Back from the firm that rents out robot-contest days to schools. They need a mini-sumo robot kit. A first class solders it, then the robot joins the hire fleet, where it is rammed, dropped into its case and handled by strangers every week. They want 2,000 a year.

The contest rules are fixed. The robot must pass through a 100 x 100 mm square gauge and weigh no more than 500 g with its cells. The ring is 770 mm across, with a 25 mm white border and a drop beyond it. After switching on, the robot waits five seconds, finds its opponent, pushes it out and backs away from the border by itself.

On other days it must follow 19 mm black tape through bends of 150 mm radius.

What they ask of it:
- a charge of at least 0.4 m/s, and a steady push of at least 2.5 N;
- a head-on blow of 55 N at its leading edge, 1 mm above the floor;
- a 500 g opponent that has climbed onto its front, 5 N;
- 1.5 hours on one set of AA alkaline cells, at an average draw of 6 W;
- a height of 100 mm at most, for their cases.

There are no computers at the events, so staff must be able to set its behaviour with a screwdriver. Older classes want to exchange the part that decides what the robot does and leave the rest alone. Cells and worn running parts must be changed on the spot, with nothing more than a small cross-head screwdriver.

We are a hobby-electronics kit maker and cut no gears. The pupils have only hand soldering irons, so anything too fine for those must reach them already fitted.

# The design

**What the ring and the rental days ask for**

The gauge and the 500 g limit settle most of the layout. The loads are 55 N backwards at the lip, 5 N of opponent on the front, and the robot's own push. That push is limited by grip, so I want to use most of the allowed mass and keep it low.

**1. Two driven wheels and a sliding scoop**

Four driven wheels would grip with the whole weight. Two more gear motors add 64 g, though, and take a 471 g robot to 535 g. A castor at the front would roll freely, but it would hold the lip off the floor and let an opponent in underneath. So the scoop's lower edge is the third support, 58 mm ahead of the axle. The price is some drag and a lip that wears.

**2. Wheel size and gear motor**

We cut no gears, so the drive is bought: a 224:1 plastic gear motor turning at 120 rpm. A 60 mm tyre would give only 0.38 m/s. With 75 mm it is 2 rev/s x π x 75 = 0.47 m/s.

- Weight is 0.471 x 9.81 = 4.6 N. With the centre of mass an estimated 16 mm ahead of the axle, the wheels carry 3.35 N.
- At a grip coefficient of 1, each wheel needs 3.35 / 2 x 0.0375 = 0.063 N m. The unit gives 0.09 N m continuously.
- The lip carries the other 1.27 N. At a friction of 0.2 it drags with 0.25 N, which leaves a push of 3.1 N.
- The slip clutch lets go at 0.35 N m. That saves the gears when someone twists a wheel by hand.

The shaft runs in the gearbox's plain bores, with the wheel overhung. The motors point inward, 22.5 mm ahead of the axle, and their weight helps to hold the lip down.

**3. Six cells, four below and two above**

Drawing 6 W for 1.5 h takes 1.0 Ah from six cells in series at 9 V. Four cells at 6 V would need 1.5 Ah at 1 A, more than an alkaline AA gives at that current. Six side by side under the floor would take about 90 mm and push the robot past the gauge. Four therefore hang under the chassis and two lie on the main board. An aluminium strap, 0.5 mm below the hanging cells, keeps them in when the robot is rammed.

**4. A scoop that survives the blow**

The scoop is 1 mm S355, 96 mm wide, leaning back 9°, with three tabs screwed under the main board. On the tabs alone, 55 N x 54 mm on 33 mm of tab width gives about 540 MPa, and they would fold. So the scoop's back also bears on two screw heads 32 mm up. The lever falls to 31 mm and 62 mm of width is left beside the windows: 55 x 31.2 / 10.4 = 165 MPa on average. By moments about the tabs, each screw head passes 55 x 56 / 24.8 / 2 = 62 N through a spacer, the sensor board and a post into the chassis wall. The main board's holes for the tab screws are slots, so the scoop is pushed back against the heads before it is tightened.

**5. Not falling off the ring**

Four reflective sensors look down from 3 mm above the floor. When the outer two meet the border, the front of the lip still has 13 mm to go to the drop. At the search speed, 420°/s or 0.27 m/s, I estimate 8 to 16 mm to stop. From a charge the lip may run 5 to 25 mm over. Two skids behind it, ramps 18 mm long at 15°, let it ride back instead of hooking on the edge. They end 21 mm behind the lip; beyond that the cell strap, which hangs 0.5 mm lower than their ends, rests on the edge and leads it onto them. If the front lifts, a screw head 1.8 mm off the floor under the tail stops it at about 3°, or nearly 5° once the tyres are stretched on their rims.

The inner two sensors are 16 mm apart, so both sit over the 19 mm tape.

**6. Three boards, and logic set by hand**

A microcontroller would need a computer for any change to its program. One octal inverter with trimmers and jumpers does the timing and steering, and jumpers select sumo or tape. It sits on its own plug-in board, so a class can exchange it. Side by side, the main and brain boards would be 124 mm long, so they are stacked. The third board stands upright behind the scoop and carries the floor sensors and two infrared emitters. Two receivers on the main board's front corners look outward.

A bipolar double bridge drops about 2.6 V, which at 2 x 0.6 A is 3.1 W of heat. I use one DRV8231A per motor: 0.6² x 0.6 Ω = 0.22 W in its resistance. We fit these fine parts; the pupils solder the leaded ones. A 2 A resettable fuse and a MOSFET guard against short circuits and reversed cells.

**7. One folded chassis**

At 2,000 a year a folded plate needs only a drilling jig. It is 1.5 mm DC01, zinc plated: a floor, two cheeks for the gear motors, a front wall, tabs for the main board and a tail for the strap. Aluminium would save weight that the tyres can use. Thirteen clinch nuts give steel threads for repeated service. Two windows take out about 9 g.

**Making**

- Chassis, scoop, skids and strap: laser-cut and bent. The skids are spot-welded to the scoop, then powder-coated with it.
- Wheels: ABS, injection moulded, because the hub socket, spokes and tyre bead come out in one shot.
- Tyres: natural rubber, press-moulded and stretched over the rim.
- Boards: 1.6 mm FR4.
- Bought: gear motors, holders, cells, fasteners, connectors and electronic parts. The M3 screws carry a dry locking patch, since liquid thread lock cracks ABS gearboxes.

**Assembly and service**

1. Solder the three boards.
2. Press the nuts and posts into the chassis, which we do before the kit is packed; screw on the lower holder, then the gear motors.
3. Screw the sensor board to its posts. Lower the main board onto its pins and screw it down.
4. Plug in the motors and the lower holder. Motor plugs have two ways and battery plugs three, so a battery plug can't go into a motor socket. No cable crosses a moving joint.
5. Push the scoop back and screw it on, then fit and plug in the upper holder.
6. Fit tyres and wheels, the brain board, the cells and last the strap.

The upper cells lift out by hand. The lower four need one screw undone. A gear motor needs its wheel's screw and two more undone, a worn scoop three. Tyres pull off the rims.

**Check against the brief**

- Gauge: met, about 97 x 96 mm of 100 x 100 with the tyres stretched.
- Mass: not shown yet. The design figure was 430 g; the pieces add up to 471 g, which leaves 29 g for solder, the undrawn fine parts and errors in the bought masses. The first robot must be weighed; if it is over, the chassis windows must grow.
- Height: met, about 90 of 100 mm.
- Charge: missed on tired cells. Fresh ones give 0.47 m/s at the rated motor speed. The speed falls with the cells' voltage: below 1.5 x 0.40 / 0.47 = 1.28 V each they miss the 0.4 m/s, and they sag past that well within 1.5 hours. The bridges must switch the motors on for a larger share of the time as the cells sag, which draws more current from them. How the boards sense the sag and set that share has to be worked out, and tired cells are to be tested.
- Push: to be tested; 3.1 N depends on clean tyres.
- 55 N blow: to be tested. The scoop's average of 165 MPa is under half of S355's yield, 355 MPa; the windows' sharp corners, the two contact points and the tab screws, which hold 69 N by friction in their slots, need proof. If the scoop bends, its windows must be smaller, with round corners.
- Opponent on the front: to be tested. The scoop sees under a tenth of the blow. The emitters sit 0.7 mm off their board, which keeps them 0.4 mm behind the scoop's face; at 4.8 mm they would stand 4 mm proud of it and could be struck. An edge that dips into a window may still touch them; if so, the windows must be smaller.
- Drops into the case: to be tested. Only header pins hold the brain board; if it works loose, it needs a screwed pillar.
- 1.5 hours: not shown. At an average 1.2 V a cell, 6 W takes 0.83 A and 1.25 Ah, about all that an alkaline AA gives. A set must be run down; if it falls short, the firm must be asked whether a lower draw will do.
- Five-second start and finding the opponent: to be tested.
- Border: missed in one case. A charge that meets the edge aslant can still end outside, which is the price of the speed. Either outer sensor must reverse both wheels at once; if slanting trials still end outside, the charge must be slowed, though not below 0.4 m/s. Head-on stops are to be tested.
- Tape bends: to be tested.
- Setting by screwdriver, exchangeable control, hand soldering and service: met. Six trimmers set it, the brain board unplugs, and the pupils' leads are at least 2.5 mm apart.
- 2,000 a year: met with one drilling jig and simple moulds.

Two cautions remain. On tired cells, a reversal at charge speed may pull the 5 V logic down to about 4 V. An ordinary 555 needs 4.5 V, so the one that drives the emitters is a CMOS type; like the 74HC240, it works below 4 V. The gearbox's screw positions must be measured on a bought unit before the drilling jig is made.

**Over the edge, and slow on tired cells**

Neither cure is in the model that follows. Both hold up the release, because they change the circuits on the boards.

design.py (build123d, millimetres) builds the pieces and their assembly, and ends with product, the parts list, where each made piece names the folder of its shop programs. Its other words: bodies: what moves as one, the first standing still; joins: how the copies of a body hold; joints: a tree, each at 0 in the pose drawn; holds_by: the pair that keeps a setting, or hand, or load; stops: copies that meet at the end of a range; rolls: how it runs on the floor; cables: drawn only; order: each copy with the way it comes from, and how far; show: about six seconds of the product at work; along: threaded on before the wire is fixed; carries: the load of its use; yearly: how many are made in a year; spec: the ratings, loads, sizes and flows of such a product; drives: what moves each axis. Part 1 of 2:

FILE: design.py
"""Mini-sumo robot: x forward, y to its left, z up, the origin on the floor under the middle of the axle."""
from math import cos, radians, sin, tan

from build123d import *


ON_BASE = (Align.CENTER, Align.CENTER, Align.MIN)
HANGING = (Align.CENTER, Align.CENTER, Align.MAX)
SIDES = (-1, 1)  # right, left
M3, M3_CLEAR, M3_HEAD, M3_HEAD_H = 3, 3.2, 5.6, 2.4
CLINCH_HOLE, CLINCH_SHANK, CLINCH_D, CLINCH_H = 4.2, 0.9, 6.3, 1.5  # self-clinching nut M3
SPACER_D = 6

# Tyre
TYRE_D, TYRE_W, TYRE_SHOULDER = 75, 8.6, 3.2
TYRE_STRETCH = 1.6  # the tyre is drawn as moulded; stretched on its rim it stands about 1.4 larger across
AXLE_Z = TYRE_D / 2

# Wheel: z = 0 is the inner face of the rim, +z points away from the robot
WHEEL_Y = 39.6
RIM_D, RIM_W, RIM_WALL = 68, 7.6, 2.6
BEAD_D, BEAD_W = RIM_D + 1.3, 2.4  # keeps the tyre on the rim
PARTING, DRAFT = RIM_W / 2, 1.5
SPOKES, SPOKE_FACE, SPOKE_PHASE = 5, 5.9, 16
WINDOW_R, WINDOW_ANGLE = (7.7, 29.7), 36
RING_R, RING_BACK, RING_FACE = (11.7, 19.2), 2.6, 4.8  # seat for an encoder disc, which this robot doesn't have
RING_RIB, CORING_ANGLE, ROOT_R = 1.1, 30, 0.5  # the ring is cored out behind the spokes
SPOKE_RIB, SPOKE_RIB_BACK = 1.2, 0.4  # from the hub to the ring, behind each spoke
BOSS_D, BOSS_BORE, BOSS_TOP, SCREW_SEAT, SCREW_HOLE = 9.6, 6.4, 8.1, 5.7, 2.4
DIMPLE_D, DIMPLE_R, DIMPLE_DEPTH = 1, 6.2, 0.5
HUB_D, HUB_END, SOCKET_FLOOR, SOCKET_PLAY, SOCKET_LEAD = 10.6, -1.6, 4.2, 0.15, 0.4

# GM2 gear motor, 55 x 23 over the lug: z = 0 is the face that is screwed on, the shaft points to +z
SHAFT_D, SHAFT_FLATS, SHAFT_PILOT = 7, 4.8, 1.7  # double-flat shaft of the GM series
GEARBOX_X, GEARBOX_W, GEARBOX_T, OUTPUT_WHEEL_D = (-17, 31), 23, 13.5, 20
GEARBOX_HOLE_PITCH = 17.5  # as on all plastic gear motors of the GM and TT series
GEARBOX_HOLE_X = 10  # between the output wheel and the motor; the chassis's drill jig is set from the bought unit
GEARBOX_HOLES = [(GEARBOX_HOLE_X, s * GEARBOX_HOLE_PITCH / 2) for s in SIDES]
PEG_X, PEG_D, PEG_PLAY, LUG_X = -7, 4, 0.3, -21
MOTOR_D, MOTOR_FLATS, MOTOR_L, MOTOR_BUSH = 20, 15, 25, 1.5  # size 130
MOTOR_X, MOTOR_SUNK = 22.5, 6  # its nose sits in a pocket of the case
MOTOR_TAG_X, MOTOR_TAG_Y, MOTOR_TAG_T = MOTOR_X - 6.3, 4, 0.4  # on the end cap
STRAP_W, STRAP_T, HOOK_Z = 6, 0.8, 4

# Boards
BOARD_T, BOARD_W, PITCH, PIN, LEAD, TAIL = 1.6, 76, 2.54, 0.64, 0.5, 2.8
PIN_HOLE, LEAD_HOLE, PIN_GRIP = 1, 0.8, PIN - 0.04
MAIN_Z, MAIN_X, MAIN_CORNER = 57.5, (-32, 48.8), 0.5
MAIN_TOP = MAIN_Z + BOARD_T
FRONT_ROW_X = 45.7  # scoop screws
SCOOP_SCREW_Y = (-26.4, 0, 26.4)
MAIN_SPARE_HOLES = [(FRONT_ROW_X, s * y, d) for s in SIDES for y, d in ((4.1, 3), (33.2, 1.6))]
BRAIN_Z, BRAIN_X, BRAIN_CORNER = 77.4, (-32.8, 10.4), 1.5
BRAIN_SPARE_HOLES = [(-7, 0.5, 3.2), (-6.3, -34.3, 2), (7.4, 33.4, 2)]
SENSOR_X, SENSOR_W, SENSOR_Z, SENSOR_CORNER = 42, 78, (7, 53.5), 3  # its own x is the robot's y, its own y the height
SENSOR_NOTCH_W = 44  # for the main board's sockets
DECK_HOLE = 3.6  # play for the deck to line up on the sensor board's pins

# Chassis: 1.5 steel, a front wall with the floor and two cheeks behind it
CHASSIS_T, CHASSIS_R = 1.5, 1.5
CHASSIS_OUT = CHASSIS_T + CHASSIS_R
REAR_POST_L, FRONT_POST_L = 10, 7  # the sensor board is screwed between them; the rear ones are clinched through the wall
WALL_X, WALL_W, FLOOR_Z = SENSOR_X - REAR_POST_L + CHASSIS_T, 75, 21.5
CHEEK_Y, CHEEK_X, CHEEK_TOP, CHEEK_CORNER = 22.5, (-13, 14.5), 51, 2
TAB_W, FRONT_TAB_W, FRONT_TAB_Y, TAB_END, TAB_CORNER, TAB_ROOT = 10, 20, 15, 4.5, 1.5, 1
REAR_SCREWS = [(-4, s * 27.5) for s in SIDES]
FLOOR_WINDOW, WALL_WINDOW, WALL_WINDOW_Z, WINDOW_CORNER = (17, 24), (20, 17), 40, 3

# Cell holders: z = 0 is the underside, the cells lie along y, the leads leave at the -x -y corner
CELL_D, CELL_L, CELL_PITCH = 14.3, 50.3, 14.6  # IEC LR6, 14.5 x 50.5 at most
HOLDER_L, HOLDER_END, HOLDER_WALL, HOLDER_FLOOR, HOLDER_H = 59, 1.2, 1, 1.3, 15.3
TROUGH_R = 7.35
CELL_Z = HOLDER_FLOOR + TROUGH_R
CLIP_Y, CLIP_ANGLE = (9.5, 25), 42
CELL_CAP, CAP_CATCH = (5.1, 1.2), [(0, 3.1), (1.1, 3.1), (1.5, 2.6), (1.5, 3.4), (0, 5)]
CONTACT_T, BUTTON_H, EYELET_D, DISH_D, DISH_DEPTH = 0.3, 1, 2.2, 9, 0.4
SPRING_WIRE, SPRING_R, SPRING_TURNS, SPRING_PRESS = 0.7, (4.4, 2.6), 3.5, 0.3  # 9 long when free
HOLDER_INSIDE = HOLDER_L / 2 - HOLDER_END
CELL_SHIFT = HOLDER_INSIDE - BUTTON_H - CELL_L  # from the holder's middle to the flat end of a cell
HOLDER_TAGS, HOLDER_TAG_L = {"plus": (-5.6, -3.4), "minus": (-5.2, 3.2)}, 1.5  # from the axis of the first cell
UPPER_X, UPPER_SKIRT, LOWER_X = 26, 5, 7  # the upper holder stands on its two long walls
SKIRT_WALL, SKIRT_GAP, LEAD_DOOR = 2, 2.5, (9, 4)  # its leads run in under an end and out through the rear wall
UPPER_SCREWS = [(0, s * (FRONT_TAB_Y - FRONT_TAB_W / 4)) for s in SIDES]
LOWER_SCREWS = [(s * CELL_PITCH, 0) for s in SIDES]
HOLDER_SCREWS = [(UPPER_X + x, y) for x, y in UPPER_SCREWS]
DECK_SCREWS = REAR_SCREWS + [(UPPER_X, s * (FRONT_TAB_Y + FRONT_TAB_W / 4)) for s in SIDES]  # they clamp the main board alone

# Cell strap: 1 mm aluminium under the four hanging cells, hooked over the front of their holder and screwed under the tail
BELLY_T, BELLY_R, BELLY_GAP, BELLY_HOLE, BELLY_CORNER = 1, 1, 0.5, 3.6, 2
BELLY_W, BELLY_X, BELLY_END_W = 24, (-22, 33), 10
BELLY_TOP = FLOOR_Z - CELL_Z - CELL_D / 2 - BELLY_GAP
BELLY_LEG_X, BELLY_HOOK_L = LOWER_X + 1.5 * CELL_PITCH + TROUGH_R + HOLDER_WALL + 0.6, 3

# Tail of the chassis: the head of the strap's screw stands 1.8 off the floor, and stops the robot rearing at 3 degrees
TAIL_W, TAIL_ROOT_W, TAIL_LEG_X, TAIL_SCREW_X = 14, 30, -24.5, -32.7
TAIL_END_X = TAIL_SCREW_X - TAB_END

CHASSIS_HOLES = [([x, y, MAIN_Z], [0, 0, -1]) for x, y in DECK_SCREWS + HOLDER_SCREWS]  # where each screw goes in, and its direction
CHASSIS_HOLES += [([LOWER_X + x, y, FLOOR_Z], [0, 0, 1]) for x, y in LOWER_SCREWS] + [([TAIL_SCREW_X, 0, BELLY_TOP], [0, 0, 1])]
CHASSIS_HOLES += [([x, s * CHEEK_Y, AXLE_Z + z], [0, -s, 0]) for s in SIDES for x, z in GEARBOX_HOLES]

# Scoop: 1 mm steel; its own x is the robot's y, its own y runs up the slope, z = 0 is its back
SCOOP_W, SCOOP_T, SCOOP_R, SCOOP_LEAN, SCOOP_LIP_X, SCOOP_CORNER = 96, 1, 1.5, 9, 58.1, 1
SCOOP_H = 56.5
SCOOP_RELIEF = 1  # a round-ended notch each side of a tab, whose bend starts below the top edge
SCOOP_BEND_H = (MAIN_Z - SCOOP_T - SCOOP_R + SCOOP_R * sin(radians(SCOOP_LEAN))) / cos(radians(SCOOP_LEAN))
SCOOP_BEND_X = SCOOP_LIP_X - SCOOP_BEND_H * sin(radians(SCOOP_LEAN)) - SCOOP_R * cos(radians(SCOOP_LEAN))
SCOOP_TABS_W, SCOOP_TAB_END = (9.5, 14, 9.5), 4
SCOOP_HOLE = 2.3  # pilot for an ST2.9 tapping screw
SCOOP_SLOT = (4.2, M3_CLEAR)  # in the main board: the scoop is pushed back against the post screws before it is tightened
SCOOP_WINDOW, SCOOP_WINDOW_AT = (16.8, 12.2), (34.6, 38.4)

# The crowns of the two post screws bear on the scoop's back, and pass a blow to the chassis
POST_TIP_X = SENSOR_X + BOARD_T + FRONT_POST_L + M3_HEAD_H
POSTS = [(s * 17, (SCOOP_LIP_X - POST_TIP_X) / tan(radians(SCOOP_LEAN)) - M3_HEAD / 4) for s in SIDES]
POST_HOLES = [([WALL_X, y, z], [-1, 0, 0]) for y, z in POSTS]

# Skids: two ramps of the scoop's sheet, level with its lip, on which it rides back when it has run over the ring's edge
SKID_W, SKID_Y, SKID_LEG, SKID_RUN, SKID_RISE = 8, 20, 12, 18, 15
SKID_BEND = 90 + SCOOP_LEAN + SKID_RISE
SKID_HEEL = (SCOOP_T + SCOOP_R) * (1 + sin(radians(SCOOP_LEAN))) / cos(radians(SCOOP_LEAN))  # from the lip up to the start of the bend

# Parts that are soldered in: z = 0 is the face of their board
BAR, STACK_SOCKET, SOCKET_DEPTH = 2.54, (10.1, 2.5, 11), 6
SOCKET_H, SOCKET_TAIL = STACK_SOCKET[2], (0.6, 0.3)
SENSOR_SOCKET, SENSOR_SOCKET_DEPTH, SENSOR_SOCKET_GAP = (5 * PITCH, 2.5, 8.5), 6.5, 0.5
ANGLED_BACK, ANGLED_OUT, ANGLED_TAIL = 1.5, 6, 3  # the standard 2.54 angled header, whose bar lies on its board
CERAMIC, TANTALUM, DROP_LIFT = (2.2, 4.2, 4.4), (3.2, 4.2, 7), 0.4
LAMP_D, LAMP_FLANGE, LAMP_L, LAMP_LIFT = 5, 5.8, 8.6, 1
EMITTER_LIFT, EMITTER_TURN = 0.7, 10  # low enough to stay behind the scoop's face
DIP_ROWS, DIP_SOCKET, CHIP_BODY, CHIP_LIFT = 7.62, (10.2, 25.6, 4.6), (6.4, 25.8, 3.3), 5.1
SQUARE_TRIMMER, SQUARE_TRIMMER_LIFT, ROUND_TRIMMER_D, ROUND_TRIMMER_LIFT = (7.6, 7.2, 7.3), 1.5, 6.5, 3
TUNER = (11.6, 10, 4.8)
RECEIVER, RECEIVER_LIFT, RECEIVER_LENS = (7, 2.6, 8.2), 2.9, 2.25
FLOOR_SENSOR, FLOOR_SENSOR_DROP, FLOOR_SENSOR_LIFT = (6.1, 4.65, 4.4), 3.6, 1.4  # QRD1114
RESERVOIR_D, RESERVOIR_L = 8, 11.5
SWITCH, SWITCH_LEVER, SWITCH_TRAVEL = (6.8, 12.7, 6.6), (5, 3, 3), 4
XH_PITCH, XH_W, XH_H, XH_WALL, XH_FLOOR, XH_PLUG_H = 2.5, 5.75, 7, 0.8, 2, 7.6  # JST XH
XH_L = {"motor plug": 7.4, "battery plug": 9.9}
JUMPER = (2.4, 5, 6)


def row(count, pitch=PITCH):
    return [(k - (count - 1) / 2) * pitch for k in range(count)]


# Leads of each kind of part in the order of their numbers, and their hole
TRIMMER_LEADS = [(-2.5, -2.5), (2.5, 0), (-2.5, 2.5)]
LEADS = {
    "two leads": ([(0, y) for y in row(2)], LEAD_HOLE),
    "receiver": ([(x, 0) for x in row(3)], LEAD_HOLE),
    "trimmer": (TRIMMER_LEADS, PIN_HOLE),
    "tuner": ([(x, -TUNER[1] / 2 - 1) for x in row(3)], LEAD_HOLE),
    "strap": ([(0, -TUNER[1] / 2 - 3.2), (0, TUNER[1] / 2 + 0.8)], LEAD_HOLE),
    "chip": ([(DIP_ROWS / 2, y) for y in row(10)] + [(-DIP_ROWS / 2, -y) for y in row(10)], LEAD_HOLE),
    "pin field": ([(x, y) for x in row(4) for y in row(3)], PIN_HOLE),
    "four pins": ([(x, 0) for x in row(4)], PIN_HOLE),
    "five pins": ([(x, 0) for x in row(5)], PIN_HOLE),
    "floor sensor": ([(x * PITCH / 2, y * PITCH / 2) for x, y in ((-1, 1), (-1, -1), (1, -1), (1, 1))], LEAD_HOLE),
    "reservoir": ([(x, 0) for x in row(2, 3.5)], LEAD_HOLE),
    "switch": ([(0, y) for y in row(3, 4.7)], 1.4),
    "motor plug": ([(0, y) for y in row(2, XH_PITCH)], PIN_HOLE),
    "battery plug": ([(0, y) for y in row(3, XH_PITCH)], PIN_HOLE),
}

# Their places on the boards: x, y, angle
STACK_Y, STACK_X = 34.3, -17.8
STACK = [(STACK_X, -STACK_Y, 0), (STACK_X + 8 * PITCH, -STACK_Y, 0), (STACK_X, STACK_Y, 0), (STACK_X + 4 * PITCH, STACK_Y, 0)]
GREEN_LAMPS = [(-27.8, s * 34.1, 0) for s in SIDES]
ROUND_TRIMMERS = [(-27.7, s * 26.4, 0) for s in SIDES]
SQUARE_TRIMMERS = [(-0.2, -21.2, 0), (-26.8, -1.1, 0), (-26.8, 9.2, 0)]
TANTALUMS = [(-1.4, -28.6, 0), (5.4, -28.6, 0)]
BRAIN_CERAMICS = [(-16, 27.5, 0), (-7.6, 27.5, 0), (-27.6, -10.2, 0)]
CHIP_AT, PIN_FIELD_AT = (-14.7, -17.1, 0), (-13.6, 8.5, 0)
RED_LAMPS = [(28.7, s * 33.7, 0) for s in SIDES]
MAIN_CERAMICS = [(33.2, s * 33.5, 0) for s in SIDES]
RECEIVERS = [(39.2, s * 33.4, 90 + s * 45) for s in SIDES]
SPARE_PADS = [(22.7, -32.6), (24.6, -35.6)]
SWITCH_AT = (MAIN_X[0] + SWITCH[0] / 2, 0, 0)
BATTERY_SOCKET = (-20, 0, 0)  # under the board; three ways, so that its plug fits no motor socket
UPPER_SOCKET = (-3, 0, 0)  # on top, for the upper holder
MOTOR_SOCKETS = [(BATTERY_SOCKET[0], s * 10, 0) for s in SIDES]  # under the board
RESERVOIR_AT = (-16.5, -19.5, 180)  # under the board
ANGLED_Y, ANGLED_TOP = 14, MAIN_Z - SENSOR_SOCKET[2] - SENSOR_SOCKET_GAP
ANGLED_HEADERS = [(s * ANGLED_Y, ANGLED_TOP - BAR - ANGLED_BACK, 0) for s in SIDES]
SENSOR_SOCKETS = [(SENSOR_X + BOARD_T + BAR / 2, s * ANGLED_Y, 90) for s in SIDES]  # under the main board
EMITTERS = [(s * 32.4, 37, 90 - s * 90) for s in SIDES]
TUNER_AT = (-30.4, 25, 0)
TUNER_STRAP_AT = (TUNER_AT[0] - PITCH / 2, TUNER_AT[1], 0)
FLOOR_SENSORS = [(y, 11.4, 0) for y in (-32, -8, 8, 32)]  # right edge, right line, left line, left edge

MAIN_FRAME, BRAIN_FRAME = Pos(0, 0, MAIN_Z), Pos(0, 0, BRAIN_Z)
SENSOR_FRAME = Plane((SENSOR_X, 0, 0), x_dir=(0, 1, 0), z_dir=(1, 0, 0)).location
SCOOP_FRAME = Pos(SCOOP_LIP_X, 0, 0) * Rot(0, -SCOOP_LEAN, 0) * Plane((0, 0, 0), x_dir=(0, 1, 0), z_dir=(1, 0, 0)).location
UPPER_FRAME, LOWER_FRAME = Pos(UPPER_X, 0, MAIN_TOP + UPPER_SKIRT), Pos(LOWER_X, 0, FLOOR_Z) * Rot(180, 0, 0)


def over(place):
    """A part on the top of its board."""
    return Pos(place[0], place[1], BOARD_T) * Rot(0, 0, place[2])


def under(place):
    """A part on the underside of its board."""
    return Pos(place[0], place[1], 0) * Rot(0, 0, place[2]) * Rot(180, 0, 0)


def on_axle(side, y):
    """A frame on the axle whose z points outward on that side."""
    return Pos(0, side * y, AXLE_Z) * Rot(-90 * side, 0, 0)


def point(frame, *xyz):
    return list((frame * Pos(*xyz)).position)


def lead_holes(kind, places, mount=over):
    leads, d = LEADS[kind]
    return [(*point(mount(place), x, y, 0)[:2], d) for place in places for x, y in leads]


def double_flat(d, flats):
    with BuildSketch(mode=Mode.PRIVATE) as section:
        Circle(d / 2)
        Rectangle(flats, d, mode=Mode.INTERSECT)
    return section.sketch


def rounded_outline(corners):
    """A face through corners (x, y) or (x, y, radius)."""
    with BuildSketch(mode=Mode.PRIVATE) as outline:
        Polygon(*[c[:2] for c in corners], align=None)
        for x, y, radius in (c for c in corners if len(c) > 2):
            fillet(outline.vertices().sort_by_distance((x, y, 0))[0], radius)
    return outline.sketch


def mirrored(half):
    """The corners of a half at +x, followed by their mirror image."""
    return half + [(-c[0], *c[1:]) for c in reversed(half)]


# ---------------------------------------------------------------- wheels


def drafted(radius, z, way):
    """The radius at height z of a wall that has this radius on the parting: way is -1 for an outer wall, 1 for an inner one."""
    return radius + way * abs(z - PARTING) * sin(radians(DRAFT))


def drafted_ring(inner, outer, back, face):
    return rounded_outline([(drafted(inner, z, 1), z) for z in (face, PARTING, back)] + [(drafted(outer, z, -1), z) for z in (back, PARTING, face)])


def bead_section():
    flank = (BEAD_D - RIM_D) / 2
    return rounded_outline([(RIM_D / 2 - flank, PARTING - BEAD_W / 2 - flank), (BEAD_D / 2 - 0.05, PARTING - BEAD_W / 2 + flank), (BEAD_D / 2, PARTING),
                            (BEAD_D / 2 - 0.05, PARTING + BEAD_W / 2 - flank), (RIM_D / 2 - flank, PARTING + BEAD_W / 2 + flank)])


def sector(angle):
    return rounded_outline([(0, 0)] + [tuple(Vector(RIM_D, 0).rotate(Axis.Z, s * angle / 2))[:2] for s in SIDES])


def wheel_socket():
    """The room for the gear motor's shaft, with its lead-in."""
    section = double_flat(SHAFT_D + SOCKET_PLAY, SHAFT_FLATS + SOCKET_PLAY)
    with BuildPart(mode=Mode.PRIVATE) as socket:
        with BuildSketch(Plane.XY.offset(HUB_END)):
            add(section)
        extrude(amount=SOCKET_FLOOR - HUB_END)
        with BuildSketch(Plane.XY.offset(HUB_END)):
            add(double_flat(SHAFT_D + SOCKET_PLAY + 2 * SOCKET_LEAD, SHAFT_FLATS + SOCKET_PLAY + 2 * SOCKET_LEAD))
        extrude(amount=SOCKET_LEAD, taper=45)
    return socket.part


def make_wheel():
    rim_inside = RIM_D / 2 - RIM_WALL
    with BuildPart() as wheel:
        with BuildSketch(Plane.XY.offset(PARTING)):  # web of the spokes
            Circle(rim_inside + RIM_WALL / 2)
        extrude(amount=SPOKE_FACE - PARTING)
        with BuildSketch(Plane.XY.offset(PARTING)) as windows:
            with PolarLocations(0, SPOKES):
                add(sector(WINDOW_ANGLE))
            Circle(WINDOW_R[1], mode=Mode.INTERSECT)
            Circle(WINDOW_R[0], mode=Mode.SUBTRACT)
            fillet(windows.vertices(), 0.6)
        extrude(amount=SPOKE_FACE - PARTING, taper=-DRAFT, mode=Mode.SUBTRACT)
        with BuildSketch(Plane.XZ):
            add(drafted_ring(rim_inside, RIM_D / 2, 0, RIM_W))
            add(bead_section())
            add(drafted_ring(*RING_R, RING_BACK, RING_FACE))
            Polygon((0, HUB_END), (drafted(HUB_D / 2, HUB_END, -1), HUB_END), (HUB_D / 2, PARTING), (BOSS_D / 2 + 0.3, SPOKE_FACE),
                    (BOSS_D / 2 - 0.2, BOSS_TOP), (BOSS_BORE / 2 + 0.1, BOSS_TOP), (BOSS_BORE / 2, SPOKE_FACE), (0, SPOKE_FACE), align=None)
        revolve(axis=Axis.Z)
        circles = wheel.edges().filter_by(GeomType.CIRCLE)
        roots = [(rim_inside, PARTING), (drafted(rim_inside, SPOKE_FACE, 1), SPOKE_FACE), (HUB_D / 2, PARTING), (BOSS_D / 2 + 0.3, SPOKE_FACE)]
        fillet([e for e in circles if any(abs(e.radius - r) + abs(e.arc_center.Z - z) < 0.01 for r, z in roots)], ROOT_R)
        with BuildSketch(Plane.XY.offset(RING_BACK)) as coring:
            with PolarLocations(0, SPOKES, start_angle=180 / SPOKES):
                add(sector(CORING_ANGLE))
            Circle(RING_R[1] - RING_RIB, mode=Mode.INTERSECT)
            Circle(RING_R[0] + RING_RIB, mode=Mode.SUBTRACT)
            fillet(coring.vertices(), 1)
        extrude(amount=PARTING - RING_BACK, taper=2 * DRAFT, mode=Mode.SUBTRACT)
        floors = wheel.faces(Select.LAST).filter_by(Plane.XY).filter_by_position(Axis.Z, PARTING - 0.01, PARTING + 0.01)
        fillet(floors.edges(), ROOT_R)
        with BuildSketch(Plane.XY.offset(PARTING)):  # ribs of the spokes
            with PolarLocations(RING_R[0] / 2 + RING_RIB / 4, SPOKES, start_angle=180 / SPOKES):
                Rectangle(RING_R[0] + RING_RIB / 2, SPOKE_RIB)
            Circle(SHAFT_D / 2 + 1, mode=Mode.SUBTRACT)
        extrude(amount=SPOKE_RIB_BACK - PARTING, taper=DRAFT)
        with Locations((0, 0, SCREW_SEAT)):
            Cylinder(BOSS_BORE / 2, SPOKE_FACE - SCREW_SEAT, align=ON_BASE, mode=Mode.SUBTRACT)
        with Locations((0, 0, SPOKE_FACE)):
            with PolarLocations(DIMPLE_R, SPOKES, start_angle=180 / SPOKES):
                Cylinder(DIMPLE_D / 2, DIMPLE_DEPTH, align=HANGING, mode=Mode.SUBTRACT)
        add(wheel_socket(), mode=Mode.SUBTRACT)
        Cylinder(SCREW_HOLE / 2, 2 * BOSS_TOP, mode=Mode.SUBTRACT)
    return wheel.part


def make_tyre():
    bore, back, face = (RIM_D - TYRE_STRETCH) / 2, PARTING - TYRE_W / 2, PARTING + TYRE_W / 2
    with BuildPart() as tyre:
        with BuildSketch(Plane.XZ):
            add(rounded_outline([(bore, back, 0.5), (TYRE_D / 2, back, TYRE_SHOULDER), (TYRE_D / 2, face, TYRE_SHOULDER), (bore, face, 0.5)]))
            with Locations((-TYRE_STRETCH / 2, 0)):
                add(bead_section(), mode=Mode.SUBTRACT)
        revolve(axis=Axis.Z)
    return tyre.part


# ---------------------------------------------------------------- sheet metal


def make_chassis():
    floor_top, tab_under = FLOOR_Z + CHASSIS_T, MAIN_Z - CHASSIS_T
    cheek_in, wall_in, floor_half = CHEEK_Y - CHASSIS_T, WALL_X - CHASSIS_T, CHEEK_Y - CHASSIS_OUT
    rear_x, rear_y = REAR_SCREWS[1]
    leg_back, foot_top = TAIL_LEG_X - CHASSIS_T, BELLY_TOP + CHASSIS_T
    with BuildPart() as chassis:
        with BuildSketch(Plane.YZ.offset(CHEEK_X[0])):  # floor, cheeks and rear tabs
            add(rounded_outline(mirrored([(CHEEK_Y, FLOOR_Z, CHASSIS_OUT), (CHEEK_Y, tab_under, CHASSIS_R), (rear_y + TAB_END, tab_under), (rear_y + TAB_END, MAIN_Z),
                                          (cheek_in, MAIN_Z, CHASSIS_OUT), (cheek_in, floor_top, CHASSIS_R)])[:6] + [(0, floor_top), (0, FLOOR_Z)]))
            mirror(about=Plane.YZ)
        extrude(amount=CHEEK_X[1] - CHEEK_X[0])
        with BuildSketch(Plane.XZ):
            add(rounded_outline([(CHEEK_X[0], FLOOR_Z), (CHEEK_X[1], FLOOR_Z), (CHEEK_X[1], CHEEK_TOP, CHEEK_CORNER), (rear_x + TAB_W / 2, CHEEK_TOP, TAB_ROOT), (rear_x + TAB_W / 2, MAIN_Z),
                                 (rear_x - TAB_W / 2, MAIN_Z), (rear_x - TAB_W / 2, CHEEK_TOP, TAB_ROOT), (CHEEK_X[0], CHEEK_TOP, CHEEK_CORNER)]))
        extrude(amount=WALL_W, both=True, mode=Mode.INTERSECT)
        with BuildSketch(Plane.XZ):  # front of the floor and its bend
            add(rounded_outline([(CHEEK_X[1], FLOOR_Z), (WALL_X, FLOOR_Z, CHASSIS_OUT), (WALL_X, CHEEK_TOP), (wall_in, CHEEK_TOP), (wall_in, floor_top, CHASSIS_R), (CHEEK_X[1], floor_top)]))
        extrude(amount=floor_half, both=True)
        with BuildSketch(Plane.YZ.offset(wall_in)):  # front wall
            with Locations((0, (FLOOR_Z + MAIN_Z) / 2)):
                RectangleRounded(WALL_W, MAIN_Z - FLOOR_Z - 2 * CHASSIS_OUT, TAB_CORNER)
        extrude(amount=CHASSIS_T)
        with BuildSketch(*[Plane.XZ.offset(s * FRONT_TAB_Y) for s in SIDES]):  # front tabs
            add(rounded_outline([(wall_in, CHEEK_TOP), (WALL_X, CHEEK_TOP), (WALL_X, MAIN_Z, CHASSIS_OUT), (UPPER_X - TAB_END, MAIN_Z), (UPPER_X - TAB_END, tab_under), (wall_in, tab_under, CHASSIS_R)]))
        extrude(amount=FRONT_TAB_W / 2, both=True)
        tips = chassis.edges().filter_by(Axis.Z).filter_by_position(Axis.Z, tab_under, MAIN_Z)
        fillet([e for e in tips if e.center().X < UPPER_X and (abs(e.center().Y) > rear_y or e.center().X > CHEEK_X[1])], TAB_CORNER)
        with BuildSketch(Plane.XZ):  # tail
            add(rounded_outline([(CHEEK_X[0], floor_top), (leg_back, floor_top, CHASSIS_OUT), (leg_back, foot_top, CHASSIS_R), (TAIL_END_X, foot_top), (TAIL_END_X, BELLY_TOP),
                                 (TAIL_LEG_X, BELLY_TOP, CHASSIS_OUT), (TAIL_LEG_X, FLOOR_Z, CHASSIS_R), (CHEEK_X[0], FLOOR_Z)]))
        extrude(amount=TAIL_W / 2, both=True)
        fillet(chassis.edges().filter_by(Axis.Z).group_by(Axis.X)[0], TAB_CORNER)
        with BuildSketch(Plane.XY.offset(FLOOR_Z)):  # its root
            Polygon((CHEEK_X[0], -TAIL_ROOT_W / 2), (CHEEK_X[0], TAIL_ROOT_W / 2), (TAIL_LEG_X + CHASSIS_R, TAIL_W / 2), (TAIL_LEG_X + CHASSIS_R, -TAIL_W / 2), align=None)
        extrude(amount=CHASSIS_T)
        with BuildSketch(Plane.XY.offset(FLOOR_Z)):  # windows
            with Locations((LOWER_X, 0)):
                RectangleRounded(*FLOOR_WINDOW, WINDOW_CORNER)
        extrude(amount=CHASSIS_T, mode=Mode.SUBTRACT)
        with BuildSketch(Plane.YZ.offset(wall_in)):
            with Locations((0, WALL_WINDOW_Z)):
                RectangleRounded(*WALL_WINDOW, WINDOW_CORNER)
        extrude(amount=CHASSIS_T, mode=Mode.SUBTRACT)
        with BuildSketch(Plane.XZ):  # for the gear motors' pegs
            with Locations((PEG_X, AXLE_Z)):
                Circle((PEG_D + PEG_PLAY) / 2)
        extrude(amount=CHEEK_Y, both=True, mode=Mode.SUBTRACT)
        with Locations(*[Plane(at, z_dir=way) for at, way in CHASSIS_HOLES + POST_HOLES]):
            Cylinder(CLINCH_HOLE / 2, CHASSIS_T, align=ON_BASE, mode=Mode.SUBTRACT)
    return chassis.part


def scoop_tab_plane():
    """The underside of the scoop's tabs, in its own coordinates: the origin where the bend ends, y along the tab."""
    return Plane(Pos(0, SCOOP_BEND_H, -SCOOP_R) * Rot(SCOOP_LEAN - 90, 0, 0) * Pos(0, 0, SCOOP_R))


def make_scoop():
    to_hole = SCOOP_BEND_X - FRONT_ROW_X
    with BuildPart() as scoop:
        with BuildSketch():
            RectangleRounded(SCOOP_W, SCOOP_H, SCOOP_CORNER, align=(Align.CENTER, Align.MIN))
            with Locations(*[(s * SCOOP_WINDOW_AT[0], SCOOP_WINDOW_AT[1]) for s in SIDES]):
                Rectangle(*SCOOP_WINDOW, mode=Mode.SUBTRACT)
            for y, width in zip(SCOOP_SCREW_Y, SCOOP_TABS_W):  # room for each tab's bend, with its reliefs
                with Locations((y, SCOOP_BEND_H)):
                    Rectangle(width + 2 * SCOOP_RELIEF, SCOOP_H - SCOOP_BEND_H, align=(Align.CENTER, Align.MIN), mode=Mode.SUBTRACT)
                    with GridLocations(width + SCOOP_RELIEF, 0, 2, 1):
                        Circle(SCOOP_RELIEF / 2, mode=Mode.SUBTRACT)
        extrude(amount=SCOOP_T)
        with BuildSketch(Plane.XZ.offset(-SCOOP_BEND_H)):  # bends of the three tabs
            for y, width in zip(SCOOP_SCREW_Y, SCOOP_TABS_W):
                with Locations((y, SCOOP_T / 2)):
                    Rectangle(width, SCOOP_T)
        revolve(axis=Axis((0, SCOOP_BEND_H, -SCOOP_R), (-1, 0, 0)), revolution_arc=90 - SCOOP_LEAN)
        with BuildSketch(scoop_tab_plane()) as tabs:
            for y, width in zip(SCOOP_SCREW_Y, SCOOP_TABS_W):
                with Locations((y, 0)):
                    Rectangle(width, to_hole + SCOOP_TAB_END, align=(Align.CENTER, Align.MIN))
            fillet(tabs.vertices().group_by(Axis.Y)[-1], SCOOP_CORNER)
            with Locations(*[(y, to_hole) for y in SCOOP_SCREW_Y]):
                Circle(SCOOP_HOLE / 2, mode=Mode.SUBTRACT)
        extrude(amount=SCOOP_T)
    return scoop.part


def make_skid():
    """Its axes are the scoop's, with the origin where its bend starts."""
    with BuildPart() as skid:
        with BuildSketch():  # leg, against the scoop's back
            Rectangle(SKID_W, SKID_LEG, align=(Align.CENTER, Align.MIN))
        extrude(amount=-SCOOP_T)
        bend_axis = Axis((0, 0, -SCOOP_T - SCOOP_R), (1, 0, 0))
        with BuildSketch(Plane.XZ):
            Rectangle(SKID_W, SCOOP_T, align=(Align.CENTER, Align.MAX))
        revolve(axis=bend_axis, revolution_arc=SKID_BEND)
        with BuildSketch(Plane(Pos(bend_axis.position) * Rot(SKID_BEND, 0, 0) * Pos(0, 0, SCOOP_R))) as ramp:
            Rectangle(SKID_W, SKID_RUN, align=(Align.CENTER, Align.MAX))
            fillet(ramp.vertices().group_by(Axis.Y)[0], SCOOP_CORNER)
        extrude(amount=SCOOP_T)
    return skid.part


def make_cell_strap():
    under, front, top, tip = BELLY_TOP - BELLY_T, BELLY_LEG_X + BELLY_T, FLOOR_Z + BELLY_T, BELLY_LEG_X - BELLY_HOOK_L
    with BuildPart() as strap:
        with BuildSketch(Plane.XZ):  # belly, leg and hook
            add(rounded_outline([(TAIL_END_X, under), (front, under, BELLY_R + BELLY_T), (front, top, BELLY_R + BELLY_T), (tip, top), (tip, FLOOR_Z),
                                 (BELLY_LEG_X, FLOOR_Z, BELLY_R), (BELLY_LEG_X, BELLY_TOP, BELLY_R), (TAIL_END_X, BELLY_TOP)]))
        extrude(amount=BELLY_END_W / 2, both=True)
        fillet(strap.edges().filter_by(Axis.Z).group_by(Axis.X)[0], BELLY_CORNER)
        with BuildSketch(Plane.XY.offset(under)):  # wider under the cells
            with Locations((sum(BELLY_X) / 2, 0)):
                RectangleRounded(BELLY_X[1] - BELLY_X[0], BELLY_W, BELLY_CORNER)
        extrude(amount=BELLY_T)
        with Locations((TAIL_SCREW_X, 0, under)):
            Cylinder(BELLY_HOLE / 2, BELLY_T, align=ON_BASE, mode=Mode.SUBTRACT)
    return strap.part


# ---------------------------------------------------------------- boards

MAIN_OUTLINE = [(x, y * BOARD_W / 2, MAIN_CORNER) for x, y in ((MAIN_X[0], -1), (MAIN_X[1], -1), (MAIN_X[1], 1), (MAIN_X[0], 1))]
BRAIN_OUTLINE = [(x, y * BOARD_W / 2, BRAIN_CORNER) for x, y in ((BRAIN_X[0], -1), (BRAIN_X[1], -1), (BRAIN_X[1], 1), (BRAIN_X[0], 1))]
SENSOR_OUTLINE = mirrored([(SENSOR_W / 2, SENSOR_Z[0], SENSOR_CORNER), (SENSOR_W / 2, SENSOR_Z[1], MAIN_CORNER), (SENSOR_NOTCH_W / 2, SENSOR_Z[1], MAIN_CORNER), (SENSOR_NOTCH_W / 2, ANGLED_TOP, 1)])
MAIN_SCREWS = [(x, y, DECK_HOLE) for x, y in DECK_SCREWS + HOLDER_SCREWS]
SCOOP_SCREWS = [(FRONT_ROW_X, y) for y in SCOOP_SCREW_Y]


def bare_board(outline, holes, slots=()):
    with BuildPart() as board:
        with BuildSketch():
            add(rounded_outline(outline))
            for d in {hole[2] for hole in holes}:
                with Locations(*[hole[:2] for hole in holes if hole[2] == d]):
                    Circle(d / 2, mode=Mode.SUBTRACT)
            for slot in slots:
                with Locations(slot):
                    SlotOverall(*SCOOP_SLOT, mode=Mode.SUBTRACT)
        extrude(amount=BOARD_T)
    return board.part


def make_main_board():
    holes = MAIN_SCREWS + MAIN_SPARE_HOLES + [(x, y, PIN_HOLE) for x, y in SPARE_PADS]
    holes += lead_holes("four pins", STACK) + lead_holes("five pins", SENSOR_SOCKETS, under) + lead_holes("two leads", RED_LAMPS + MAIN_CERAMICS)
    holes += lead_holes("receiver", RECEIVERS) + lead_holes("switch", [SWITCH_AT]) + lead_holes("battery plug", [UPPER_SOCKET])
    holes += lead_holes("motor plug", MOTOR_SOCKETS, under) + lead_holes("battery plug", [BATTERY_SOCKET], under) + lead_holes("reservoir", [RESERVOIR_AT], under)
    return bare_board(MAIN_OUTLINE, holes, SCOOP_SCREWS)


def make_brain_board():
    holes = BRAIN_SPARE_HOLES + lead_holes("four pins", STACK, under) + lead_holes("two leads", GREEN_LAMPS + TANTALUMS + BRAIN_CERAMICS)
    holes += lead_holes("trimmer", ROUND_TRIMMERS + SQUARE_TRIMMERS) + lead_holes("chip", [CHIP_AT]) + lead_holes("pin field", [PIN_FIELD_AT])
    return bare_board(BRAIN_OUTLINE, holes)


def make_sensor_board():
    holes = lead_holes("five pins", ANGLED_HEADERS) + lead_holes("two leads", EMITTERS) + lead_holes("floor sensor", FLOOR_SENSORS)
    holes += lead_holes("tuner", [TUNER_AT]) + lead_holes("strap", [TUNER_STRAP_AT]) + [(x, y, M3_CLEAR) for x, y in POSTS]
    return bare_board(SENSOR_OUTLINE, holes)


# ---------------------------------------------------------------- bought: gear motor

SHAFT_END = WHEEL_Y + SOCKET_FLOOR - CHEEK_Y
MOTOR_END = MOTOR_SUNK - MOTOR_L - MOTOR_BUSH


def make_gearbox():
    length, middle = GEARBOX_X[1] - GEARBOX_X[0], sum(GEARBOX_X) / 2
    with BuildPart() as gearbox:
        with BuildSketch():
            with Locations((middle, 0)):
                RectangleRounded(length, GEARBOX_W, 4)
        extrude(amount=GEARBOX_T)
        chamfer(gearbox.faces().sort_by(Axis.Z)[-1].edges(), 0.5)
        with BuildSketch(Plane.XY.offset(GEARBOX_T * 2 / 3)):  # seam of the two halves
            with Locations((middle, 0)):
                Rectangle(length + 1, GEARBOX_W + 1)
                RectangleRounded(length - 0.6, GEARBOX_W - 0.6, 3.7, mode=Mode.SUBTRACT)
        extrude(amount=0.3, mode=Mode.SUBTRACT)
        with BuildSketch(Plane.XY.offset(GEARBOX_T / 2)):  # rear lug
            SlotCenterToCenter(-2 * LUG_X, 5.4)
            with Locations((LUG_X, 0)):
                Circle(1.3, mode=Mode.SUBTRACT)
        extrude(amount=1.3, both=True)
        with BuildSketch():  # pocket for the motor
            with Locations((MOTOR_X, 0)):
                add(double_flat(MOTOR_D, MOTOR_FLATS))
        extrude(amount=MOTOR_SUNK, mode=Mode.SUBTRACT)
        with Locations(*[(MOTOR_X, s * GEARBOX_W / 2, HOOK_Z) for s in SIDES]):  # hooks for the strap
            Box(3, 2 * STRAP_T + 0.8, 2)
        with Locations((PEG_X, 0, 0)):
            Cylinder(PEG_D / 2, 2, align=HANGING)
        chamfer(gearbox.edges().filter_by(GeomType.CIRCLE).sort_by_distance((PEG_X, 0, -3))[0], 0.4)
        with Locations((0, 0, GEARBOX_T)):  # collar of the shaft's bearing
            Cylinder(5, 1, align=ON_BASE)
        with Locations((0, 0, 1.5)):
            Cylinder(SHAFT_D / 2 + 0.05, GEARBOX_T, align=ON_BASE, mode=Mode.SUBTRACT)
        with Locations((0, 0, 4)):  # room of the output wheel
            Cylinder(OUTPUT_WHEEL_D / 2 + 0.3, 4.2, align=ON_BASE, mode=Mode.SUBTRACT)
        with Locations(*GEARBOX_HOLES):
            Cylinder(M3_CLEAR / 2, GEARBOX_T, align=ON_BASE, mode=Mode.SUBTRACT)
    return gearbox.part


def make_output_shaft():
    with BuildPart() as shaft:
        with Locations((0, 0, 1.6)):
            Cylinder(SHAFT_D / 2, GEARBOX_T - 0.4, align=ON_BASE)
        with Locations((0, 0, 4.1)):  # output wheel with its clutch
            Cylinder(OUTPUT_WHEEL_D / 2, 4, align=ON_BASE)
        with BuildSketch(Plane.XY.offset(GEARBOX_T)):
            add(double_flat(SHAFT_D, SHAFT_FLATS))
        extrude(amount=SHAFT_END - GEARBOX_T)
        chamfer(shaft.faces().sort_by(Axis.Z)[-1].edges(), 0.3)
        with Locations((0, 0, SHAFT_END)):
            Cylinder(SHAFT_PILOT / 2, 7, align=HANGING, mode=Mode.SUBTRACT)
    return shaft.part


def make_motor():
    with BuildPart() as motor:
        with BuildSketch(Plane.XY.offset(MOTOR_SUNK)):
            with Locations((MOTOR_X, 0)):
                add(double_flat(MOTOR_D, MOTOR_FLATS))
        extrude(amount=-MOTOR_L)
        chamfer(motor.faces().sort_by(Axis.Z)[0].edges(), 0.5)
        with Locations((MOTOR_X, 0, MOTOR_END)):  # rear bush
            Cylinder(5, MOTOR_BUSH, align=ON_BASE)
        with Locations(*[(MOTOR_TAG_X, s * MOTOR_TAG_Y, MOTOR_END) for s in SIDES]):  # solder tags
            Box(MOTOR_TAG_T, 2, MOTOR_BUSH, align=ON_BASE)
    return motor.part


def make_motor_strap():
    inside, top = GEARBOX_W / 2, HOOK_Z + 3
    with BuildPart() as strap:
        with BuildSketch(Plane.YZ.offset(MOTOR_X)):
            add(rounded_outline([(inside, top), (inside, MOTOR_END, 1.5), (-inside, MOTOR_END, 1.5), (-inside, top), (-inside - STRAP_T, top),
                                 (-inside - STRAP_T, MOTOR_END - STRAP_T, 1.5 + STRAP_T), (inside + STRAP_T, MOTOR_END - STRAP_T, 1.5 + STRAP_T), (inside + STRAP_T, top)]))
        extrude(amount=STRAP_W / 2, both=True)
        with Locations((MOTOR_X, 0, HOOK_Z)):
            Box(3.2, 2 * GEARBOX_W, 2, mode=Mode.SUBTRACT)
    return strap.part


# ---------------------------------------------------------------- bought: cells and holders


def plus_end(k):
    """The end of the holder, -1 or 1 along y, to which cell k points."""
    return 1 if k % 2 else -1


def end_plane(end, y):
    """A plane across the holder, y from its middle, whose normal points out of that end; its origin is at the height of the cells' axes."""
    return Plane((0, end * y, CELL_Z), x_dir=(-end, 0, 0), z_dir=(0, end, 0))


def holder_tags(cells):
    return [(row(cells, CELL_PITCH)[0] + x, z) for x, z in HOLDER_TAGS.values()]


def holder_tray(cells, screws, skirt=0):
    axes, outer = row(cells, CELL_PITCH), TROUGH_R + HOLDER_WALL
    half = axes[-1] + outer
    with BuildPart() as tray:
        with BuildSketch(Plane.XZ):
            add(rounded_outline(mirrored([(half, -skirt, 1), (half, HOLDER_H, 6.6)])))
        extrude(amount=HOLDER_L / 2, both=True)
        if skirt:
            Box(2 * (half - SKIRT_WALL), 2 * HOLDER_INSIDE, skirt, align=HANGING, mode=Mode.SUBTRACT)
            with Locations((0, 0, -skirt)):
                Box(2 * (half - SKIRT_WALL), HOLDER_L, SKIRT_GAP, align=ON_BASE, mode=Mode.SUBTRACT)
            with Locations((-half, 0, -skirt)):
                Box(3 * SKIRT_WALL, *LEAD_DOOR, align=ON_BASE, mode=Mode.SUBTRACT)
        with BuildSketch(Plane.XZ):  # open between the end plates, down to the side walls and the ribs
            with Locations((0, CELL_Z - 1)):
                Rectangle(2 * half, HOLDER_H, align=(Align.CENTER, Align.MIN))
            with Locations((0, CELL_Z - 3.5)):
                Rectangle(2 * axes[-1], HOLDER_H, align=(Align.CENTER, Align.MIN))
        extrude(amount=HOLDER_INSIDE, both=True, mode=Mode.SUBTRACT)
        with BuildSketch(*[Plane.XZ.offset(s * sum(CLIP_Y) / 2) for s in SIDES]):  # clips over the outer cells
            with Locations((axes[-1], CELL_Z)):
                Circle(outer)
                Polygon((0, 0), (2 * outer, 0), Vector(3 * outer, 0).rotate(Axis.Z, CLIP_ANGLE), align=None, mode=Mode.INTERSECT)
                Rectangle(outer, 2, align=(Align.MIN, Align.MAX))  # they run out of the wall without a step
            mirror(about=Plane.YZ)
        extrude(amount=(CLIP_Y[1] - CLIP_Y[0]) / 2, both=True)
        with BuildSketch(Plane.XZ):
            with Locations(*[(x, CELL_Z) for x in axes]):
                Circle(TROUGH_R)
        extrude(amount=HOLDER_INSIDE, both=True, mode=Mode.SUBTRACT)
        for k, x in enumerate(axes):  # a catch over the cap of each cell
            with BuildSketch(Plane.YZ.offset(x)):
                Polygon(*[(plus_end(k) * (HOLDER_INSIDE - y), CELL_Z + z) for y, z in CAP_CATCH], align=None)
            extrude(amount=CELL_CAP[0] / 2, both=True)
        with BuildSketch(Plane.XZ):  # eyelets
            with Locations(*[(x, CELL_Z) for x in axes]):
                Circle(EYELET_D / 2)
        extrude(amount=HOLDER_L, both=True, mode=Mode.SUBTRACT)
        with Locations(*[end_plane(plus_end(k), HOLDER_L / 2).location * Pos(-plus_end(k) * x, 0) for k, x in enumerate(axes)]):
            Cylinder(DISH_D / 2, DISH_DEPTH, align=HANGING, mode=Mode.SUBTRACT)
        with Locations(*[(x, y, HOLDER_FLOOR) for x, y in screws]):
            Cylinder(M3_HEAD / 2 + 0.4, HOLDER_H, align=ON_BASE, mode=Mode.SUBTRACT)
            Cylinder(M3_CLEAR / 2, HOLDER_FLOOR, align=HANGING, mode=Mode.SUBTRACT)
        add(holder_contacts(cells), mode=Mode.SUBTRACT)
    return tray.part


def holder_contacts(cells):
    """Eyelets, contact plates, the links that put the cells in series, and the two solder tags."""
    axes, (plus_tag, minus_tag) = row(cells, CELL_PITCH), holder_tags(cells)
    with BuildPart(mode=Mode.PRIVATE) as contacts:
        for k, x in enumerate(axes):
            for end in SIDES:
                plus = end == plus_end(k)
                with Locations(end_plane(end, HOLDER_INSIDE).location * Pos(-end * x, 0)):
                    Cylinder(*((3, BUTTON_H) if plus else (SPRING_R[0] + 0.4, CONTACT_T)), align=HANGING)
                    Cylinder(EYELET_D / 2, HOLDER_END - DISH_DEPTH * plus, align=ON_BASE)
                    if not plus:  # the end that is rolled over the spring
                        Cylinder(EYELET_D / 2, CONTACT_T + SPRING_WIRE / 2, align=HANGING)
                        with Locations((0, 0, -CONTACT_T - SPRING_WIRE / 2)):
                            Cylinder(1.7, 0.35, align=HANGING)
                    with Locations((0, 0, HOLDER_END - DISH_DEPTH * plus)):
                        Cylinder(1.7, 0.35, align=ON_BASE)
                        Cylinder(0.8, 1.4, mode=Mode.SUBTRACT)
        for k in range(cells - 1):
            with Locations(end_plane(-plus_end(k), HOLDER_INSIDE).location * Pos(plus_end(k) * (axes[k] + CELL_PITCH / 2), 0)):
                Box(CELL_PITCH - 4, 2, CONTACT_T, align=HANGING)
        with BuildSketch(end_plane(-1, HOLDER_INSIDE)):
            for way in ([(axes[0] - 1.5, -1), plus_tag], [(axes[-1], 3), (axes[-1] - 2.5, 5.6), (axes[0] - 2.5, 5.6), minus_tag]):
                for a, b in zip(way, way[1:]):
                    SlotCenterPoint((Vector(a) + Vector(b)) / 2, b, 1.2)
        extrude(amount=-CONTACT_T)
        with BuildSketch(end_plane(-1, HOLDER_INSIDE)):
            with Locations(plus_tag, minus_tag):
                Circle(0.45)
        extrude(amount=HOLDER_END + HOLDER_TAG_L)
    return contacts.part

def make_cell_spring():
    """The conical spring behind the flat end of a cell. Its first turn is closed, and the eyelet is rolled over it."""
    rise = HOLDER_INSIDE - CONTACT_T + CELL_SHIFT + SPRING_PRESS - SPRING_WIRE
    turns = [k / 12 for k in range(round(12 * SPRING_TURNS) + 1)]
    with BuildPart() as spring:
        with BuildLine() as coil:
            Spline(*[Vector(SPRING_R[0] + (SPRING_R[1] - SPRING_R[0]) * t / SPRING_TURNS, 0, -SPRING_WIRE / 2 - rise * t / SPRING_TURNS).rotate(Axis.Z, 360 * t) for t in turns])
        with BuildSketch(Plane(coil.line @ 0, z_dir=coil.line % 0)):
            Circle(SPRING_WIRE / 2)
        sweep(is_frenet=True)
        Cylinder(SPRING_R[0] + 0.4, SPRING_WIRE / 2, align=HANGING)  # the closed turn
        Cylinder(EYELET_D / 2, SPRING_WIRE / 2, align=HANGING, mode=Mode.SUBTRACT)
    return spring.part


def spring_places(frame, cells):
    return [frame * end_plane(-plus_end(k), HOLDER_INSIDE - CONTACT_T).location * Pos(plus_end(k) * x, 0) for k, x in enumerate(row(cells, CELL_PITCH))]


def cell_places(frame, cells):
    return [frame * Pos(x, plus_end(k) * CELL_SHIFT, CELL_Z) * Rot(-90 * plus_end(k), 0, 0) for k, x in enumerate(row(cells, CELL_PITCH))]


def make_upper_holder():
    return holder_tray(2, UPPER_SCREWS, UPPER_SKIRT)


def make_upper_contacts():
    return holder_contacts(2)


def make_lower_holder():
    return holder_tray(4, LOWER_SCREWS)


def make_lower_contacts():
    return holder_contacts(4)


def make_cell():
    with BuildPart() as cell:
        Cylinder(CELL_D / 2, CELL_L - CELL_CAP[1], align=ON_BASE)
        fillet(cell.edges().filter_by(GeomType.CIRCLE), 0.5)
        Cylinder(CELL_CAP[0] / 2, CELL_L, align=ON_BASE)
    return cell.part


# ---------------------------------------------------------------- bought: fasteners


def pan_screw(d, length, head_d, head_h, point_l):
    with BuildPart() as screw:
        with BuildSketch(Plane.XZ):
            with BuildLine():
                Polyline((0, head_h), (0, -length), (max(d / 2 - point_l, 0.2), -length), (d / 2, point_l - length), (d / 2, 0), (head_d / 2, 0), (head_d / 2, 0.45 * head_h))
                RadiusArc((head_d / 2, 0.45 * head_h), (head_d / 4, head_h), -head_d / 2)
                Line((head_d / 4, head_h), (0, head_h))
            make_face()
        revolve(axis=Axis.Z)
        with BuildSketch(Plane.XY.offset(head_h)):  # cross recess
            Rectangle(head_d / 2, d / 5)
            Rectangle(d / 5, head_d / 2)
        extrude(amount=-0.6 * head_h, mode=Mode.SUBTRACT)
    return screw.part


def make_short_screw():
    return pan_screw(M3, 6, M3_HEAD, M3_HEAD_H, 0.35)


def make_holder_screw():
    return pan_screw(M3, 12, M3_HEAD, M3_HEAD_H, 0.35)


def make_post_screw():
    return make_holder_screw()


def make_motor_screw():
    return pan_screw(M3, 18, M3_HEAD, M3_HEAD_H, 0.35)


def make_scoop_screw():
    return pan_screw(2.9, 6.5, 5.5, 2.4, 2.3)


def make_wheel_screw():
    return pan_screw(2.2, 8, 4.2, 1.8, 1.7)


def make_clinch_nut():
    with BuildPart() as nut:
        Cylinder(CLINCH_D / 2, CLINCH_H, align=ON_BASE)
        Cylinder(CLINCH_HOLE / 2, CLINCH_SHANK, align=HANGING)
        Cylinder(M3 / 2, 2 * CLINCH_H, mode=Mode.SUBTRACT)
    return nut.part


def sleeve(outside, bore, length):
    with BuildPart() as tube:
        Cylinder(outside / 2, length, align=ON_BASE)
        Cylinder(bore / 2, length, align=ON_BASE, mode=Mode.SUBTRACT)
    return tube.part


def make_rear_post():
    return sleeve(CLINCH_HOLE, M3, REAR_POST_L)


def make_front_post():
    return sleeve(SPACER_D, M3_CLEAR, FRONT_POST_L)


def make_spacer():
    return sleeve(SPACER_D, M3_CLEAR, UPPER_SKIRT)


# ---------------------------------------------------------------- bought: parts on the boards


def round_leads(kind, top):
    with BuildPart(mode=Mode.PRIVATE) as leads:
        with Locations(*[(x, y, -TAIL) for x, y in LEADS[kind][0]]):
            Cylinder(LEAD / 2, TAIL + top, align=ON_BASE)
    return leads.part


def square_pins(kind, top, bottom=-TAIL, size=(PIN, PIN)):
    with BuildPart(mode=Mode.PRIVATE) as pins:
        with Locations(*[(x, y, bottom) for x, y in LEADS[kind][0]]):
            Box(*size, top - bottom, align=ON_BASE)
    return pins.part


def bent_wire(*corners):
    with BuildPart(mode=Mode.PRIVATE) as wire:
        with BuildLine() as path:
            FilletPolyline(*corners, radius=0.6)
        with BuildSketch(Plane(path.line @ 0, z_dir=path.line % 0)):
            Circle(LEAD / 2)
        sweep()
    return wire.part


def header_bar(kind):
    with BuildPart() as bar:
        with BuildSketch():
            with Locations(*LEADS[kind][0]):
                add(rounded_outline(mirrored([(PITCH / 2 - 0.35, -PITCH / 2), (PITCH / 2, 0.35 - PITCH / 2), (PITCH / 2, PITCH / 2 - 0.35), (PITCH / 2 - 0.35, PITCH / 2)])))
                Rectangle(PIN_GRIP, PIN_GRIP, mode=Mode.SUBTRACT)
        extrude(amount=BAR)
    return bar.part


def lamp_body():
    with BuildPart(mode=Mode.PRIVATE) as body:
        Cylinder(LAMP_FLANGE / 2, 1, align=ON_BASE)
        Cylinder(LAMP_D / 2, LAMP_L, align=ON_BASE)
        fillet(body.edges().sort_by(Axis.Z)[-1], LAMP_D / 2 - 0.1)
    return body.part


def make_lamp():
    with BuildPart() as lamp:
        with Locations((0, 0, LAMP_LIFT)):
            add(lamp_body())
        add(round_leads("two leads", LAMP_LIFT))
    return lamp.part


def make_emitter():
    with BuildPart() as emitter:
        with Locations(Pos(0, 0, EMITTER_LIFT) * Rot(0, EMITTER_TURN, 0)):  # turned outward on its leads
            add(lamp_body())
        add(round_leads("two leads", EMITTER_LIFT + 0.5))
    return emitter.part


def make_receiver():
    with BuildPart() as receiver:
        with Locations((0, 0, RECEIVER_LIFT)):
            Box(*RECEIVER, align=ON_BASE)
        chamfer(receiver.edges().filter_by(Axis.Z), 0.3)
        lens = Plane((0, -RECEIVER[1] / 2, RECEIVER_LIFT + RECEIVER[2] - 3.2), z_dir=(0, 1, 0))
        with Locations(lens):
            Cylinder(RECEIVER_LENS + 0.3, 0.3, align=ON_BASE, mode=Mode.SUBTRACT)  # recess round the lens
        with Locations(lens.origin):
            Sphere(RECEIVER_LENS)
        add(round_leads("receiver", RECEIVER_LIFT))
    return receiver.part


def make_floor_sensor():
    middle = FLOOR_SENSOR_LIFT + FLOOR_SENSOR[2] / 2
    with BuildPart() as sensor:
        with Locations((0, -FLOOR_SENSOR_DROP, middle)):
            Box(*FLOOR_SENSOR, align=(Align.CENTER, Align.MAX, Align.CENTER))
        with BuildSketch(Plane.XZ.offset(FLOOR_SENSOR_DROP + FLOOR_SENSOR[1])):  # windows of its lamp and its transistor
            with Locations(*[(s * 1.5, middle) for s in SIDES]):
                Rectangle(2, 3)
        extrude(amount=-0.3, mode=Mode.SUBTRACT)
        for x, y in LEADS["floor sensor"][0]:
            add(bent_wire((x, y, -TAIL), (x, y, middle + y), (x, -FLOOR_SENSOR_DROP, middle + y)))
    return sensor.part


def dipped_capacitor(size):
    with BuildPart() as drop:
        with Locations((0, 0, DROP_LIFT)):
            Box(*size, align=ON_BASE)
        fillet(drop.edges(), 0.45 * size[0])
        add(round_leads("two leads", size[2] / 2))
    return drop.part


def make_tantalum():
    return dipped_capacitor(TANTALUM)


def make_ceramic():
    return dipped_capacitor(CERAMIC)


def make_reservoir():
    height = RESERVOIR_D / 2 + 0.1
    with BuildPart() as can:
        with BuildSketch(Plane.XZ.offset(2)):
            with Locations((0, height)):
                Circle(RESERVOIR_D / 2)
        extrude(amount=RESERVOIR_L)
        fillet(can.edges().filter_by(GeomType.CIRCLE), 0.6)
        for x, y in LEADS["reservoir"][0]:
            add(bent_wire((x, y, -TAIL), (x, y, height), (x, -2, height)))
    return can.part


def make_square_trimmer():
    with BuildPart() as case:
        with BuildSketch(Plane.XY.offset(SQUARE_TRIMMER_LIFT)) as plan:
            Rectangle(*SQUARE_TRIMMER[:2])
            fillet(plan.vertices().group_by(Axis.X)[-1], 1.2)
            with Locations((-SQUARE_TRIMMER[0] / 2, 0)):  # groove down the back
                Rectangle(0.8, 2, mode=Mode.SUBTRACT)
        extrude(amount=SQUARE_TRIMMER[2] - SQUARE_TRIMMER_LIFT)
        with BuildSketch(Plane.XY.offset(SQUARE_TRIMMER[2])):  # gap round the rotor
            Circle(2.7)
            Circle(2.4, mode=Mode.SUBTRACT)
        extrude(amount=-0.4, mode=Mode.SUBTRACT)
        with BuildSketch(Plane.XY.offset(SQUARE_TRIMMER[2])):  # cross slot
            Rectangle(3.8, 0.7)
            Rectangle(0.7, 3.8)
        extrude(amount=-1, mode=Mode.SUBTRACT)
        add(make_square_trimmer_legs(), mode=Mode.SUBTRACT)
    return case.part


def make_square_trimmer_legs():
    with BuildPart(mode=Mode.PRIVATE) as legs:
        add(square_pins("trimmer", SQUARE_TRIMMER_LIFT + 0.3, size=(0.3, 0.8)))
        with Locations((TRIMMER_LEADS[1][0], 0, SQUARE_TRIMMER_LIFT)):  # the wiper's leg runs up the front of the case
            Box(SQUARE_TRIMMER[0] / 2 - TRIMMER_LEADS[1][0], 1.6, 0.3, align=(Align.MIN, Align.CENTER, Align.MIN))
        with Locations((SQUARE_TRIMMER[0] / 2, 0, SQUARE_TRIMMER_LIFT)):
            Box(0.3, 1.6, 2, align=ON_BASE)
    return legs.part


def make_round_trimmer_legs():
    return square_pins("trimmer", ROUND_TRIMMER_LIFT, size=(0.3, 0.8))


def make_round_trimmer():
    with BuildPart() as base:
        with BuildSketch(Plane.XY.offset(ROUND_TRIMMER_LIFT)):
            RectangleRounded(ROUND_TRIMMER_D, ROUND_TRIMMER_D, 1.5)
        extrude(amount=1)
    return base.part


def make_round_trimmer_rotor():
    with BuildPart() as rotor:
        with Locations((0, 0, ROUND_TRIMMER_LIFT + 1)):
            Cylinder(ROUND_TRIMMER_D / 2 + 0.2, 2.4, align=ON_BASE)
        fillet(rotor.edges().sort_by(Axis.Z)[-1], 0.5)
        with BuildSketch(rotor.faces().sort_by(Axis.Z)[-1]):
            RegularPolygon(2.7, 6)
            Rectangle(3.4, 0.7, mode=Mode.SUBTRACT)
            Rectangle(0.7, 3.4, mode=Mode.SUBTRACT)
        extrude(amount=1.2)
    return rotor.part
